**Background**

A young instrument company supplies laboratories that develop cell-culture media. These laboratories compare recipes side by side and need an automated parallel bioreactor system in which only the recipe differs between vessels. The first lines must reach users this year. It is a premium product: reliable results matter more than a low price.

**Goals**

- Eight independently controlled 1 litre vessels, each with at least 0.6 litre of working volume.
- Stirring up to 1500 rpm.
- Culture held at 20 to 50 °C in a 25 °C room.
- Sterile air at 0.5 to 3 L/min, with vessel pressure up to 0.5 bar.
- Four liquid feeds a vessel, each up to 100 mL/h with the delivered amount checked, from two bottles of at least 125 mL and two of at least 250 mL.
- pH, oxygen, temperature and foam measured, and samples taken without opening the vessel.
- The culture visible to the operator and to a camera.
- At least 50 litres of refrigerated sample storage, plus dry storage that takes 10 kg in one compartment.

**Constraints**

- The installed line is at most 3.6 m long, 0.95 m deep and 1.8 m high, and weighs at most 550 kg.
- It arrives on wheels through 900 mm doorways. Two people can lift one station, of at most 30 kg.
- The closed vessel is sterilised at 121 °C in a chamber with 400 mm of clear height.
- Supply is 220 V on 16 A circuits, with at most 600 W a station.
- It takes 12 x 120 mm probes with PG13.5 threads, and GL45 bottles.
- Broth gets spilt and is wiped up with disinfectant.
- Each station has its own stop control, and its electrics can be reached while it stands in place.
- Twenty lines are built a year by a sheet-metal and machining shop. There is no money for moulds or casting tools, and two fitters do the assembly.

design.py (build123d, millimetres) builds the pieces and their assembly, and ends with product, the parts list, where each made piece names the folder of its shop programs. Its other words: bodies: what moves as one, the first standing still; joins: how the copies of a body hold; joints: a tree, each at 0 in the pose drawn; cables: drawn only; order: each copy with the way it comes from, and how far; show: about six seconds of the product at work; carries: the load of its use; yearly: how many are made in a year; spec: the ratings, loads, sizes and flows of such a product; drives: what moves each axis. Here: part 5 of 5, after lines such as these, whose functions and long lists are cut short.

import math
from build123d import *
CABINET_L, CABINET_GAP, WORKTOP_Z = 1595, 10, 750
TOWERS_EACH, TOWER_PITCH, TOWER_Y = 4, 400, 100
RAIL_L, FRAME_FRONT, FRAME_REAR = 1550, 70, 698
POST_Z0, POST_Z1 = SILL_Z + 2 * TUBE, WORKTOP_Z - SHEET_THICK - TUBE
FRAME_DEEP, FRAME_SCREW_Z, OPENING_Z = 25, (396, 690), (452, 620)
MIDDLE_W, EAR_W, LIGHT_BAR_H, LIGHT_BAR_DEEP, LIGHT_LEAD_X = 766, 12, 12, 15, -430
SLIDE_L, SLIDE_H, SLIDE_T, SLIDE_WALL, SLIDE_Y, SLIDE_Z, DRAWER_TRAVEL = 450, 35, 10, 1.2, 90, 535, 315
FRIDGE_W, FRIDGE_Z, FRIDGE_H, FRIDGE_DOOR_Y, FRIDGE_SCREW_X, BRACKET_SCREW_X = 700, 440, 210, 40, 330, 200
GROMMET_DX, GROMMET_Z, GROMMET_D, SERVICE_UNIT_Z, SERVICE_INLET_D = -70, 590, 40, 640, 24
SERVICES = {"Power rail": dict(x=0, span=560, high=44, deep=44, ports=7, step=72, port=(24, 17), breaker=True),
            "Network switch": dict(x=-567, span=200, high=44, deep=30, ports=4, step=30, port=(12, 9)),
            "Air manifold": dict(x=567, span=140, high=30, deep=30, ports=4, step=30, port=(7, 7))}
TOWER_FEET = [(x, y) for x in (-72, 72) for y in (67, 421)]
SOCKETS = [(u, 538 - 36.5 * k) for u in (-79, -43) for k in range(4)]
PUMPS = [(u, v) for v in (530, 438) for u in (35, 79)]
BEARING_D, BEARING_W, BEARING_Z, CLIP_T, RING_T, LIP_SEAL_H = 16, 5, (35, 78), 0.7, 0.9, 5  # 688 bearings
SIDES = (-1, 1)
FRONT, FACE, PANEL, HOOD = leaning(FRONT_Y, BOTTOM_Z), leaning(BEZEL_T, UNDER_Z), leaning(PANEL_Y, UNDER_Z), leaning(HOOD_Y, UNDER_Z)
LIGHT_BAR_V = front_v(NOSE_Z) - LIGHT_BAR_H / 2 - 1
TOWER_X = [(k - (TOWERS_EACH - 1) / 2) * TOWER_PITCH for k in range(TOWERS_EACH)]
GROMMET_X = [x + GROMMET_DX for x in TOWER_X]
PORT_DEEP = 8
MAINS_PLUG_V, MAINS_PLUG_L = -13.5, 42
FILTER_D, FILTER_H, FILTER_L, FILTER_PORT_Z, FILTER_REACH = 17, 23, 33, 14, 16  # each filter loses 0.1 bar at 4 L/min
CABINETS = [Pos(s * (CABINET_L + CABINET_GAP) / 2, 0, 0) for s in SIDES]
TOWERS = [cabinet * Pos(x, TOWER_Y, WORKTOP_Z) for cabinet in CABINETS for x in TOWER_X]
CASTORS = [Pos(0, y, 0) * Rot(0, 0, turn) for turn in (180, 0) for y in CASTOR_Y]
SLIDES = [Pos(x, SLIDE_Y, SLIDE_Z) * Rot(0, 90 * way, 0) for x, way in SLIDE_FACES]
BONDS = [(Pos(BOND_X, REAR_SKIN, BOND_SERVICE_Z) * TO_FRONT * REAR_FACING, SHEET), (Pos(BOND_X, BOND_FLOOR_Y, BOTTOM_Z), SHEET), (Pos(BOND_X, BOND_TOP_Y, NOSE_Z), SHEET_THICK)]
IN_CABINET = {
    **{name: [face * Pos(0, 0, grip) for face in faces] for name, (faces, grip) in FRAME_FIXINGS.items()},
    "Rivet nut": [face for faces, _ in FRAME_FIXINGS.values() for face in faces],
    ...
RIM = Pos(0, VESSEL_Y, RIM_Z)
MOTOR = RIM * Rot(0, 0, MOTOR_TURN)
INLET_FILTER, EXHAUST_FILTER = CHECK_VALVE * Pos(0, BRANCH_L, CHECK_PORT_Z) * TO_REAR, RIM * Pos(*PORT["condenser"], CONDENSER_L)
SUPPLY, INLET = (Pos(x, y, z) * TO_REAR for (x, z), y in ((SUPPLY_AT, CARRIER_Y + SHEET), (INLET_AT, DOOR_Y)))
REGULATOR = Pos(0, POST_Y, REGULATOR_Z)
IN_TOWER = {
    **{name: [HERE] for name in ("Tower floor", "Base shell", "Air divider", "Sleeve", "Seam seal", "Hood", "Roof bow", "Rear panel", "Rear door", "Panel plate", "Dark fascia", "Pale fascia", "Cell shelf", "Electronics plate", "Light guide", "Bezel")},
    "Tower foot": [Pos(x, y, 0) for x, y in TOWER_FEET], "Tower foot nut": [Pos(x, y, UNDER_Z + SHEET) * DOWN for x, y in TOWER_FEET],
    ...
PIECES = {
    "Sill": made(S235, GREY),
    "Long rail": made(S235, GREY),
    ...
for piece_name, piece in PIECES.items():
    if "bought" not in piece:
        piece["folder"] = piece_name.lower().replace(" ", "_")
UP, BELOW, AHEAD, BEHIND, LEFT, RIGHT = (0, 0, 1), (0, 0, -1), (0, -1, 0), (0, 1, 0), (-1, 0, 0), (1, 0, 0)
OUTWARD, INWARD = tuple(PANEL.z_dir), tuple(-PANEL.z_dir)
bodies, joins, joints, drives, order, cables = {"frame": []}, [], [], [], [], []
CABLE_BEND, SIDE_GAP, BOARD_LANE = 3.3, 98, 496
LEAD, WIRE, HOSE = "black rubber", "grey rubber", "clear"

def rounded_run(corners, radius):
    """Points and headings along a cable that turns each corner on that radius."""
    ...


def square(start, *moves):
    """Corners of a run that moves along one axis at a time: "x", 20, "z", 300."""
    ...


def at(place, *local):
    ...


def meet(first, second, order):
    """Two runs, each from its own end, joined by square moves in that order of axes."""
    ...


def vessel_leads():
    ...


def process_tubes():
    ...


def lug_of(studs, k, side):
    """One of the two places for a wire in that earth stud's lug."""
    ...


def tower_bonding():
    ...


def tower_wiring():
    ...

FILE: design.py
def service_port(name, k, z, lane_y):
    unit = SERVICES[name]
    return square(at(IN_CABINET[name][0], (k - (unit["ports"] - 1) / 2) * unit["step"], PORT_DEEP - unit["high"] / 2, unit["deep"] / 2), "z", z, "y", lane_y)


def cabinet_wiring():
    runs = []
    for k, (x, grommet, outlet) in enumerate(zip(TOWER_X, GROMMET_X, (0, 1, 4, 6))):
        place, lane = Pos(x, TOWER_Y, WORKTOP_Z), 598 + 8 * k
        cord, jack, air = at(place * INLET, 0, MAINS_PLUG_V, MAINS_PLUG_L), at(place * IN_TOWER["Network socket"][0], 0, 0, -8), at(place * REGULATOR, 38, 0, 0)
        runs.append((7, LEAD, *square(cord, "y", FRAME_REAR + 28, "z", GROMMET_Z + 7, "y", lane), *service_port("Power rail", outlet, GROMMET_Z + 7, lane)[::-1]))
        runs.append((5, WIRE, *square(jack, "y", FRAME_REAR + 44), *square((grommet, FRAME_REAR + 44, GROMMET_Z - 7), "y", lane), *service_port("Network switch", k, GROMMET_Z - 7, lane)[::-1]))
        drop = square(air, "x", air[0] + 22, "y", air[1] + 42, "z", jack[2] + 200)
        runs.append((6, HOSE, *drop, *square((grommet, FRAME_REAR + 36, WORKTOP_Z + 100), "z", GROMMET_Z, "y", lane), *service_port("Air manifold", k, GROMMET_Z, lane)[::-1]))
    runs.append((7, LEAD, *service_port("Power rail", 3, 480, 620), (0, 620, FRIDGE_Z + 3)))
    hub = at(IN_CABINET["Network switch"][0], SERVICES["Network switch"]["span"] / 2 - 20, 0, SERVICES["Network switch"]["deep"])
    runs.append((6, LEAD, *meet(service_port("Power rail", 2, 590, 580), square(hub, "y", 580), "zx")))
    bar = [at(FRONT.location, LIGHT_LEAD_X, LIGHT_BAR_V - 3, -FRAME_DEEP - deep) for deep in (0, 30)]
    runs.append((3.5, WIRE, bar[0], *meet(square(bar[1], "y", 560), service_port("Power rail", 5, 605, 560), "xz")))
    rail = at(IN_CABINET["Power rail"][0], SERVICES["Power rail"]["span"] / 2, 0, SERVICES["Power rail"]["deep"])
    panel, floor, top = ([lug_of(BONDS, k, side) for side in SIDES] for k in range(3))
    runs.append((2.5, "green rubber", *square(rail, "y", 636, "x", panel[1][0], "z", 585, "y", panel[1][1], "z", panel[1][2])))
    runs.append((2.5, "green rubber", *square(panel[0], "z", 560, "y", 650, "z", floor[1][2], "y", floor[1][1])))
    runs.append((2.5, "green rubber", *square(floor[0], "y", 645, "z", POST_Z1 - 4, "y", top[0][1] + 12, "z", top[0][2], "y", top[0][1])))
    return runs


TOWER_RUNS, CABINET_RUNS = vessel_leads() + process_tubes() + tower_wiring() + tower_bonding(), cabinet_wiring()


class Unit:
    """One cabinet or tower: names its copies, and lists its joins, joints, steps and cables."""

    def __init__(self, kind, index, place, places):
        self.name, self.index, self.place, self.places = f"{kind} {index + 1}", index, place, places

    def __call__(self, *pieces):
        """The copies of these pieces in this unit; (piece, k, ...) picks some of them."""
        picks = [(p, *range(len(self.places[p]))) if isinstance(p, str) else p for p in pieces]
        return [f"{name}-{self.index * len(self.places[name]) + k + 1}" for name, *ks in picks for k in ks]

    def point(self, local):
        return [round(v, 2) for v in (self.place * local).position]

    def join(self, how, first, second):
        a, b = self(first), self(second)
        joins.extend([a[k % len(a)], b[k % len(b)], how] for k in range(max(len(a), len(b))))

    def joint(self, name, pieces, local, kind="hinge", on="frame", axis=None, **more):
        name = f"{self.name} {name}"
        bodies[name] = self(*pieces)
        joints.append({"name": name, "type": kind, "on": on, "moves": name, "at": self.point(local), "axis": axis or list(Plane(local).z_dir), **more})
        return name

    def put(self, way, travel, *pieces, **more):
        names = [n for p in pieces for n in ([f"@{self.name} {p[1:]}"] if p[0] == "@" else self(p))]
        return {"put": names, **({"from": list(way), "travel": travel} if way else {}), **more}

    def lead_in(self, path, *pieces):
        """A step of several straight moves, each a way and its length."""
        return self.put(None, 0, *pieces, path=[[length * v for v in way] for way, length in path])

    def lay(self, runs):
        for d, finish, *corners in runs:
            cables.append({"d": d, "finish": finish, "through": [["frame", self.point(Pos(at)), list(way)] for at, way in rounded_run(corners, CABLE_BEND * d)]})

    def studs(self, kind, way, *ks):
        """The step that presses in these earth studs, which point that way."""
        return self.put([-v for v in way], 15, (f"{kind} stud", *ks))

    def lugs(self, kind, way, *ks, travel=15):
        """The steps that clamp their lugs."""
        return [self.put(way, travel, (f"{kind} {name}", *ks)) for name in ("lug", "washer", "nut")]

    def earth(self, kind, way, *ks):
        return [self.studs(kind, way, *ks), *self.lugs(kind, way, *ks)]

    def group(self, name, first, *steps):
        order.append({"group": f"{self.name} {name}", "steps": [self.put(None, 0, *first), *steps]})


def cabinet(c):
    put, each = c.put, range(len(CASTORS))
    for k in each:
        swivel = c.joint(f"castor {k + 1} swivel", [("Castor fork", k)], IN_CABINET["Castor fork"][k])
        c.joint(f"castor {k + 1} wheel", [("Castor wheel", k)], IN_CABINET["Castor wheel"][k], on=swivel)
        c.group(f"foot {k + 1}", [("Foot stud", k), ("Foot pad", k)], put(UP, 55, ("Foot nut", k)))
        c.join("weld", ("Front post", k), ("Long rail", 0, 2))
        c.join("weld", ("Rear post", k), ("Long rail", 1, 3))
    for k, post in enumerate((1, 0, 2, 3)):
        c.join("weld", ("Cross tube", k), ("Front post", post))
        c.join("weld", ("Cross tube", k), ("Rear post", post))
    for k in range(2):
        c.join("weld", "Sill", ("Long rail", k))
        c.join("weld", ("Cross tube", *range(4, 10)), ("Long rail", 2 + k))
        c.join("weld", ("Fridge bearer", k), (("Front post", "Rear post")[k], 0, 2))
    for k, side in enumerate(("Left", "Right")):
        for other in ("Cabinet floor", ("Rear band", k), ("Cross tube", 6 + 3 * k)):
            c.join("weld", f"{side} end panel", other)  # stitch welds, as on all the cabinet's sheet
        c.join("weld", f"{side} front", ("Drawer box", k))  # spot welds
        rails, screws = ("Slide inner rail", 2 * k, 2 * k + 1), range(4 * k, 4 * k + 4)
        c.joint(f"{side.lower()} drawer", [f"{side} front", ("Drawer box", k), rails, ("Drawer screw", *screws), ("Drawer nut", *screws)], SLIDES[2 * k], "slide", axis=AHEAD, range=[0, DRAWER_TRAVEL])
        c.join("press", ("Drawer nut", *screws), ("Drawer box", k))
        c.group(f"{side} drawer", [("Drawer box", k)], put(RIGHT, 10, ("Drawer nut", *screws[:2])), put(LEFT, 10, ("Drawer nut", *screws[2:])), put(AHEAD, 30, f"{side} front"),
                *[step for j, way in enumerate((LEFT, RIGHT)) for step in (put(way, 20, ("Slide inner rail", 2 * k + j)), put(way, 15, ("Drawer screw", *screws[2 * j:2 * j + 2])))])
    c.joint("sample drawer", ["Middle front", "Fridge bracket", "Fridge drawer", "Bracket screw", ("Clinch nut", 4, 5)], Pos(0, FRAME_FRONT, SLIDE_Z), "slide", axis=AHEAD, range=[0, DRAWER_TRAVEL])
    for first, second in (("Cabinet floor", "Sill"), ("Cabinet floor", "Rear band"), ("Worktop", "Worktop rim"), ("Middle front", "Fridge bracket")):
        c.join("weld", first, second)
    c.join("glue", "Light bar", "Front frame")
    c.join("press", ("Clinch nut", 0, 1, 2, 3), "Lower panel")
    c.join("press", ("Clinch nut", 4, 5), "Fridge bracket")
    c.join("press", ("Clinch nut", 6, 7, 8, 9), "Worktop")
    for k, sheet in enumerate(("Service panel", "Cabinet floor", "Worktop")):
        c.join("press", ("Bonding stud", k), sheet)
    rivets = {"Front post": range(8), ("Cross tube", 0, 1, 2, 3): range(8, 16), "Sill": range(16, 18), "Fridge bearer": range(18, 22), "Rear post": range(22, 42)}
    for tubes, ks in rivets.items():
        c.join("stake", ("Rivet nut", *ks), tubes)  # set with a pulling tool, after coating
    front, slide, sill, bearer, rear = (("Rivet nut", *ks) for ks in rivets.values())
    c.join("snap", "Grommet", "Service panel")
    c.group("frame", [("Long rail", 0)], put(BELOW, 50, "Sill"), put(UP, 50, ("Long rail", 1)), put(UP, 50, "Front post", "Rear post"), put(UP, 350, "Fridge bearer"),
            put(UP, 250, ("Cross tube", 0, 1, 2, 3)), put(UP, 50, ("Long rail", 2, 3)), put(UP, 50, ("Cross tube", *range(4, 10))), put(BELOW, 20, "Cabinet floor"),
            put(LEFT, 150, "Left end panel"), put(RIGHT, 150, "Right end panel"), put(BEHIND, 100, "Rear band"))
    c.group("worktop", ["Worktop"], put(UP, 10, ("Clinch nut", 6, 7, 8, 9)), *c.earth("Bonding", UP, 2), put(LEFT, 20, ("Worktop rim", 0)), put(RIGHT, 20, ("Worktop rim", 1)), put(UP, 20, "Guard rail"), put(BELOW, 15, "Guard screw"))
    c.group("lower panel", ["Lower panel"], c.lead_in([(AHEAD, 10), (BELOW, 40), (BEHIND, 60)], ("Clinch nut", 0, 1, 2, 3)))
    c.group("sample drawer", ["Fridge bracket"], put(AHEAD, 10, ("Clinch nut", 4, 5)), put(AHEAD, 30, "Middle front"), put(BEHIND, 30, "Fridge drawer"), put(BEHIND, 45, "Bracket screw"))
    c.group("service panel", ["Service panel"], *c.earth("Bonding", AHEAD, 0), put(AHEAD, 20, "Power rail", "Network switch", "Air manifold"), put(BEHIND, 15, "Service unit screw"), put(BEHIND, 10, "Grommet"))
    c.group("whole", ["@frame"], put(AHEAD, 120, ("Sill bar", 0, 2)), put(BEHIND, 120, ("Sill bar", 1, 3)), *c.earth("Bonding", UP, 1),
            put(AHEAD, 15, front), put(RIGHT, 15, (slide[0], *slide[1::2])), put(LEFT, 15, (slide[0], *slide[2::2])), put(BELOW, 15, sill), put(UP, 15, bearer), put(BEHIND, 15, rear),
            put(BELOW, 20, "Castor plate"), c.lead_in([(UP, 100), (AHEAD, 800)], "Castor bolt"),
            *[put(BELOW, 20, ("Castor top", k), ("Castor fork", k), ("Castor wheel", k)) for k in each], put(BELOW, 15, "Castor screw"),
            *[put(BELOW, 60, f"@foot {k + 1}") for k in each],
            *[step for ks, way in (((0, 2), RIGHT), ((1, 3), LEFT)) for step in (put(way, 20, ("Slide outer rail", *ks)), put(way, 15, ("Slide screw", *[k + j for k in ks for j in (0, 4)])))],
            put(AHEAD, 200, "Front frame"), put(AHEAD, 15, "Front frame screw"), put(AHEAD, 30, "Light bar"),
            put(UP, 150, "@worktop"), put(BELOW, 15, "Worktop screw"), put(BEHIND, 15, "Worktop rear screw"),
            put(AHEAD, 200, "@lower panel"), put(BEHIND, 15, "Lower panel screw"), put(BELOW, 15, "Sill screw"),
            put(BEHIND, 700, "Fridge case"), c.lead_in([(UP, 230), (BEHIND, 700)], "Fridge screw"), *[put(AHEAD, 650, f"@{name} drawer") for name in ("Left", "sample", "Right")],
            put(BEHIND, 60, "@service panel"), put(BEHIND, 20, "Rear cover"), put(BEHIND, 15, "Rear screw"))
    order.append(put(UP if c.index else None, 900, "@whole"))
    c.lay(CABINET_RUNS)


def tower(t):
    put, pumps, feet = t.put, range(len(PUMPS)), range(len(TOWER_FEET))
    stirrer = t.joint("stirrer", ["Shaft", "Turbine", "Seal collar", "Hub screw", "Bearing inner ring", "E-clip", "Seal bellows", "Seal head", "Coupling", "Coupling screw", "Servo shaft"], RIM * Pos(0, 0, BEARING_Z[1]))
    drives.append({"joint": stirrer, "by": t("Servo motor", "Servo shaft"), "rated": 0.32, "peak": 0.95, "speed": 1500 * 6})
    for k in pumps:
        pump = t.joint(f"pump {k + 1}", [("Pump shaft", k), ("Pump rotor", k)], IN_TOWER["Pump shaft"][k])
        drives.append({"joint": pump, "by": t(("Pump motor", k), ("Pump shaft", k)), "rated": 0.13, "peak": 0.26, "speed": 290 * 6})
    t.joint("air knob", ["Air knob"], IN_TOWER["Air knob"][0])
    t.joint("outlet knob", ["Valve knob"], IN_TOWER["Valve knob"][0])
    for how, pairs in {
        "weld": [("Sleeve", "Panel plate"), ("Sleeve", "Cell shelf"), ("Hood", "Roof bow"), ("Hood", "Rear panel"), ("Lid", "Baffle"), ("Lid", "Condenser"),  # TIG, in stitches on the covers
                 ("Feed plug", "Feed needle"), ("Sparger", "Sparger plug")],  # by laser, all round and without filler
        "glue": [("Bezel", "Display"), ("Light guide", "Panel plate"), ("Light guide", "LED strip"), ("Sleeve", "Seam seal"), ("Tower foot", "Tower foot pad"), ("Cup", "Cup pad"),
                 ("Heat sink", ("Thermal cut-out", 0)), ("Cup", ("Thermal cut-out", 1)), ("Heat sink", "Peltier element")],  # these three with heat-conducting adhesive
        "press": [("Electronics plate", "Standoff"), ("Electronics plate", "Signal standoff"), ("Electronics plate", ("Sheet nut", *range(6))),
                  ("Cell shelf", ("Sheet nut", 6, 7)), ("Cell shelf", "Cell nut"), ("Rear panel", "Door nut"),
                  *[(sheet, ("Earth stud", k)) for k, sheet in enumerate(("Electronics plate", "Electronics plate", "Rear panel", "Panel plate", "Base shell", "Rear door"))],
                  ("Shaft", "Seal bellows"), ("Column", "Seal cup"), ("Column", "Lip seal"),
                  ("Camera light", "Camera lens"), ("Panel gauge", ("Gauge dial", 0)), ("Regulator gauge", ("Gauge dial", 1)), ("Gauge dial", "Gauge pointer"),
                  ("Pump shaft", "Pump rotor"),  # pushed by hand on the shaft's flat, which drives it
                  ("Shaft", "Bearing inner ring"),  # a push fit, ground to j5, between the E-clips; drawn at the nominal size
                  ("Mains inlet", "Mains plug")],  # held by its spring contacts
        "snap": [("Rear door", "Mains inlet"), ("Sleeve", "Blind grommet"), ("Sleeve", "Roof grommet"), ("Air divider", "Divider grommet"), ("Pump head", "Pump cover"),
                 ("Shaft", "E-clip"), ("Column", "Retaining ring")],
        "crimp": [(("Tube gland", 0), "Sparger"), (("Tube gland", 1), "Sample tube"), ("Check valve", "Sparger"), ("Sample valve", "Sample tube")],  # by their ferrules
        "rests": [("Glass vessel", "Cup pad"), ("Small bottle", ("Bottle pan", 0, 1)), ("Large bottle", ("Bottle pan", 2, 3))],
    }.items():
        for pair in pairs:
            t.join(how, *pair)
    joins.extend([foot, f"Worktop-{t.index // TOWERS_EACH + 1}", "rests"] for foot in t("Tower foot pad"))
    from_inside, side = [(INWARD, 45), (BELOW, 60), (BEHIND, 250)], tuple(Plane(MOTOR).x_dir)
    for k in pumps:
        t.group(f"pump motor {k + 1}", [("Pump motor", k), ("Pump shaft", k)], put(OUTWARD, 30, ("Pump plate", k)), put(OUTWARD, 10, ("Pump motor screw", *range(4 * k, 4 * k + 4))))
    t.group("shelf", ["Cell shelf"], put(BELOW, 10, "Cell nut"), put(AHEAD, 10, ("Sheet nut", 6, 7)))
    t.group("sleeve", ["Sleeve"], put(AHEAD, 30, "Panel plate"), put(BEHIND, 200, "@shelf"), t.studs("Earth", INWARD, 3), put(RIGHT, 45, "Button", "Blind grommet"), put(LEFT, 45, "Button nut"),
            *[step for k in pumps for step in (t.lead_in(from_inside, f"@pump motor {k + 1}"), put(OUTWARD, 15, ("Pump plate screw", 2 * k, 2 * k + 1)))],
            put(INWARD, 40, "Flow meter", "Air knob"), put(INWARD, 30, "Camera light", "Camera lens"),
            put(OUTWARD, 15, "Panel screw"), put(OUTWARD, 40, "Dark fascia", "Pale fascia"),
            *[put(OUTWARD, 40, ("Pump head", k), ("Pump rotor", k), ("Pump tube", k)) for k in pumps], put(OUTWARD, 30, "Pump head screw"), put(OUTWARD, 30, "Pump cover"),
            put(OUTWARD, 30, "Socket", "Union"), put(OUTWARD, 40, "Outlet valve", "Valve knob"), put(OUTWARD, 40, "Panel gauge", ("Gauge dial", 0), ("Gauge pointer", 0)),
            t.lead_in(from_inside, ("Nut M16", *range(len(SOCKETS))), ("Nut M12", 0, 1, 2), "Gauge nut"), put(OUTWARD, 20, "Light guide"), put(OUTWARD, 20, "LED strip"),
            put(UP, 30, "Load cell"), put(UP, 15, "Roof grommet"), put(UP, 25, "Bottle pan"), put(BEHIND, 110, "Seam seal"))
    t.group("electronics", ["Electronics plate"], put(AHEAD, 15, "Standoff"), put(BEHIND, 15, "Signal standoff"),
            put(BEHIND, 10, ("Sheet nut", 0, 1)), put(UP, 10, ("Sheet nut", 2, 3)), put(AHEAD, 10, ("Sheet nut", 4, 5)),
            t.studs("Earth", BEHIND, 0, 1), put(BEHIND, 20, "Controller board", "Power supply"), put(BEHIND, 15, "Board screw"),
            put(AHEAD, 15, "Supply screw"), put(AHEAD, 20, "Signal board", "Servo drive"), put(AHEAD, 15, "Signal screw", "Drive screw"))
    t.group("hood", ["Hood"], put(BEHIND, 40, "Roof bow"), put(BEHIND, 20, "Rear panel"), put(AHEAD, 10, "Door nut"), *t.earth("Earth", AHEAD, 2), put(UP, 20, "Air post"),
            put(BELOW, 15, ("Nut M16", len(SOCKETS))), put(BELOW, 15, "Post fitting"), put(UP, 10, "Post gasket"), put(UP, 20, "Regulator"), put(AHEAD, 20, "Regulator gauge", ("Gauge dial", 1), ("Gauge pointer", 1)))
    t.group("sink", ["Heat sink"], put(UP, 10, "Peltier element", ("Thermal cut-out", 0)))
    t.group("cup", ["Cup"], put(BELOW, 10, ("Thermal cut-out", 1)), put(UP, 90, "Cup pad"))
    t.group("divider", ["Air divider"], put(BEHIND, 10, "Divider grommet"))
    t.group("base", ["Base shell"], *t.earth("Earth", BELOW, 4), put(UP, 10, ("Plinth O-ring", 0)), put(UP, 20, "Plinth"), put(UP, 10, ("Plinth O-ring", 1)),
            put(UP, 40, "@cup"), put(BELOW, 30, "Cup screw"), t.lead_in([(BELOW, 15), (BEHIND, 200)], "@sink"), put(BELOW, 50, "Sink spring"),
            put(BELOW, 50, "Sink washer"), put(BELOW, 70, "Sink screw"), put(BELOW, 110, "Fan frame", "Fan rotor"),
            put(BEHIND, 220, "@divider"), put(BELOW, 50, "Fan screw"))
    for k in feet:
        t.group(f"foot {k + 1}", [("Tower foot", k)], put(UP, 25, ("Tower foot nut", k)), put(BELOW, 5, ("Tower foot pad", k)))
    t.group("display", ["Bezel"], put(OUTWARD, 25, "Display"))
    t.group("housing", ["Tower floor"], put(BEHIND, 320, "@sleeve"), put(BELOW, 10, ("Cover screw", 4, 5, 6, 7)),
            t.lead_in([(UP, 20), (BEHIND, 200)], "Relief valve"), put(BELOW, 12, ("Nut M12", 3)),
            put(AHEAD, 260, "@base"), put(BELOW, 10, ("Cover screw", 0, 1, 2, 3)), put(AHEAD, 50, "@display"), put(BELOW, 18, "Bezel screw"),
            *t.lugs("Earth", INWARD, 3, travel=280),  # the base's leads are drawn out through the sleeve's open back
            put(BEHIND, 120, "@electronics"), put(BELOW, 12, "Plate foot screw"), put(BEHIND, 12, ("Plate screw", 0, 1)),  # signal board and servo drive are plugged before it goes in
            *t.lugs("Earth", BEHIND, 0, travel=70), put(BEHIND, 130, "@hood"), put(BELOW, 10, ("Cover screw", 8, 9)), put(BEHIND, 12, ("Plate screw", 2, 3)),
            *t.lugs("Earth", BEHIND, 1, travel=70))
    t.group("door", ["Rear door"], put(BEHIND, 35, "Mains inlet", "Network socket"), put(AHEAD, 30, "Network nut"), *t.earth("Earth", AHEAD, 5))
    t.group("closed housing", ["@housing"], put(BEHIND, 40, "@door"), put(BEHIND, 12, "Door screw"), put(BELOW, 25, *[f"@foot {k + 1}" for k in feet]),
            *[put(OUTWARD, 20, ("Plug", k), ("Plug clamp", k)) for k in range(len(SOCKETS))])
    t.group("spindle", ["Shaft"], put(LEFT, 15, ("E-clip", 0)), put(UP, 85, ("Bearing inner ring", 0), ("Bearing outer ring", 0)), put(UP, 85, "Bearing spacer"),
            put(UP, 45, ("Bearing inner ring", 1), ("Bearing outer ring", 1)), put(LEFT, 15, ("E-clip", 1)))
    t.group("column", ["Column"], put(UP, 250, "@spindle"), put(UP, 40, "Retaining ring"), put(UP, 40, "Lip seal"), put(BELOW, 140, "Seal cup", "Seal seat", "Seal bellows", "Seal head"),
            put(BELOW, 130, "Seal collar"), put(AHEAD, 8, ("Hub screw", 2)))
    t.group("feed port", ["Feed plug"], put(UP, 40, "Feed needle"))
    t.group("sparger", ["Sparger"], put(Plane(IN_TOWER["Sparger plug"][0]).z_dir, 6, "Sparger plug"))
    t.group("cooler", ["Cooler block"], put(BEHIND, 25, "Cooler module", "Cooler fan"), put(BEHIND, 25, "Cooler screw"), put(BEHIND, 30, "Cooler cover"), put(BEHIND, 15, "Cooler cover screw"))
    t.group("lid", ["Lid"], put(BELOW, 20, "Baffle"), put(UP, 20, "Condenser"), put(BELOW, 160, "Lid O-ring"), put(UP, 10, "Column O-ring", "Feed O-ring", "Port O-ring", "Probe O-ring"), put(UP, 160, "@column"),
            put(BELOW, 70, ("Turbine", 1)), put(BELOW, 30, ("Turbine", 0)), put(AHEAD, 8, ("Hub screw", 0, 1)), put(UP, 15, "Tube gland"), put(BELOW, 190, "@sparger"),
            put(UP, 180, "Sample tube"), put(UP, 30, "@feed port"), put(UP, 15, "Septum"), put(UP, 15, "Septum cap"))
    t.group("vessel", ["Glass vessel"], put(UP, 160, "@lid"), put(BELOW, 160, "Cushion"), put(BELOW, 180, "Collar"), put(UP, 140, "pH probe", "Oxygen probe", "Foam probe", "Temperature probe"),
            put(UP, 30, "Vessel relief valve", "Return plug"), put(UP, 15, "Check valve", "Sample valve"), put(Plane(INLET_FILTER).z_dir, 15, "Inlet filter"),
            put(UP, 120, "@cooler"), put(LEFT, 12, "Cooler set screw"), put(UP, 15, "Exhaust filter"))
    t.group("motor", ["Servo motor", "Servo shaft"], put(BELOW, 25, "Coupling"), put(AHEAD, 8, "Coupling screw"), put(BELOW, 55, "Lantern"), put(UP, 100, "Servo screw"))
    order.extend([put(UP, 150, "@closed housing"), put(UP, 120, "@vessel"), put(UP, 110, "@motor"), put(side, 12, "Thumb screw"),
                  put(UP, 20, "Small bottle", "Large bottle"), put(UP, 30, "Bottle cap"), put(BEHIND, 25, "Mains plug")])
    t.lay(TOWER_RUNS)


for k, place in enumerate(CABINETS):
    cabinet(Unit("cabinet", k, place, IN_CABINET))
for k, place in enumerate(TOWERS):
    tower(Unit("tower", k, place, IN_TOWER))

STIRRERS, FEEDS = ([d["joint"] for d in drives if word in d["joint"]] for word in ("stirrer", "pump"))
SAMPLES = [j["name"] for j in joints if "sample" in j["name"]]

product = {
    "name": "Eight-station parallel bioreactor",
    "yearly": 20,
    "pieces": PIECES,
    "bodies": bodies, "joins": joins, "joints": joints, "drives": drives, "order": order, "cables": cables,
    "carries": [{"on": ["Drawer box-1"], "newtons": 130}, {"on": ["Fridge drawer-1"], "newtons": 100}],
    "show": [
        {"move": {j: 720 for j in STIRRERS}, "seconds": 1.5, "steady": True},
        {"move": {**{j: 2160 for j in STIRRERS}, **{j: 720 for j in FEEDS}}, "seconds": 2.5, "steady": True},
        {"move": {**{j: 2700 for j in STIRRERS}, **{j: DRAWER_TRAVEL for j in SAMPLES}}, "seconds": 1},
        {"move": {**{j: 3240 for j in STIRRERS}, **{j: 0 for j in SAMPLES}}, "seconds": 1},
    ],
    "spec": {"grams": len(TOWERS) * 25000 + len(CABINETS) * 140000, "volts": 220, "watts": 600 * len(TOWERS),
             "loads": [{"in": f"Glass vessel-{len(TOWERS)}", "bar": 0.5}, {"joint": STIRRERS[-1], "newton_metres": 0.32}],
             "hot": {f"Peltier element-{k + 1}": 55 for k in range(len(TOWERS))},
             "flows": [{"of": "air", "bar": 0.5, "bore": 0.8, "in": list(at(TOWERS[-1] * INLET_FILTER, 0, 0, FILTER_L - 2)), "out": list(at(TOWERS[-1] * EXHAUST_FILTER, 0, FILTER_REACH - 2, FILTER_PORT_Z))}]},
}
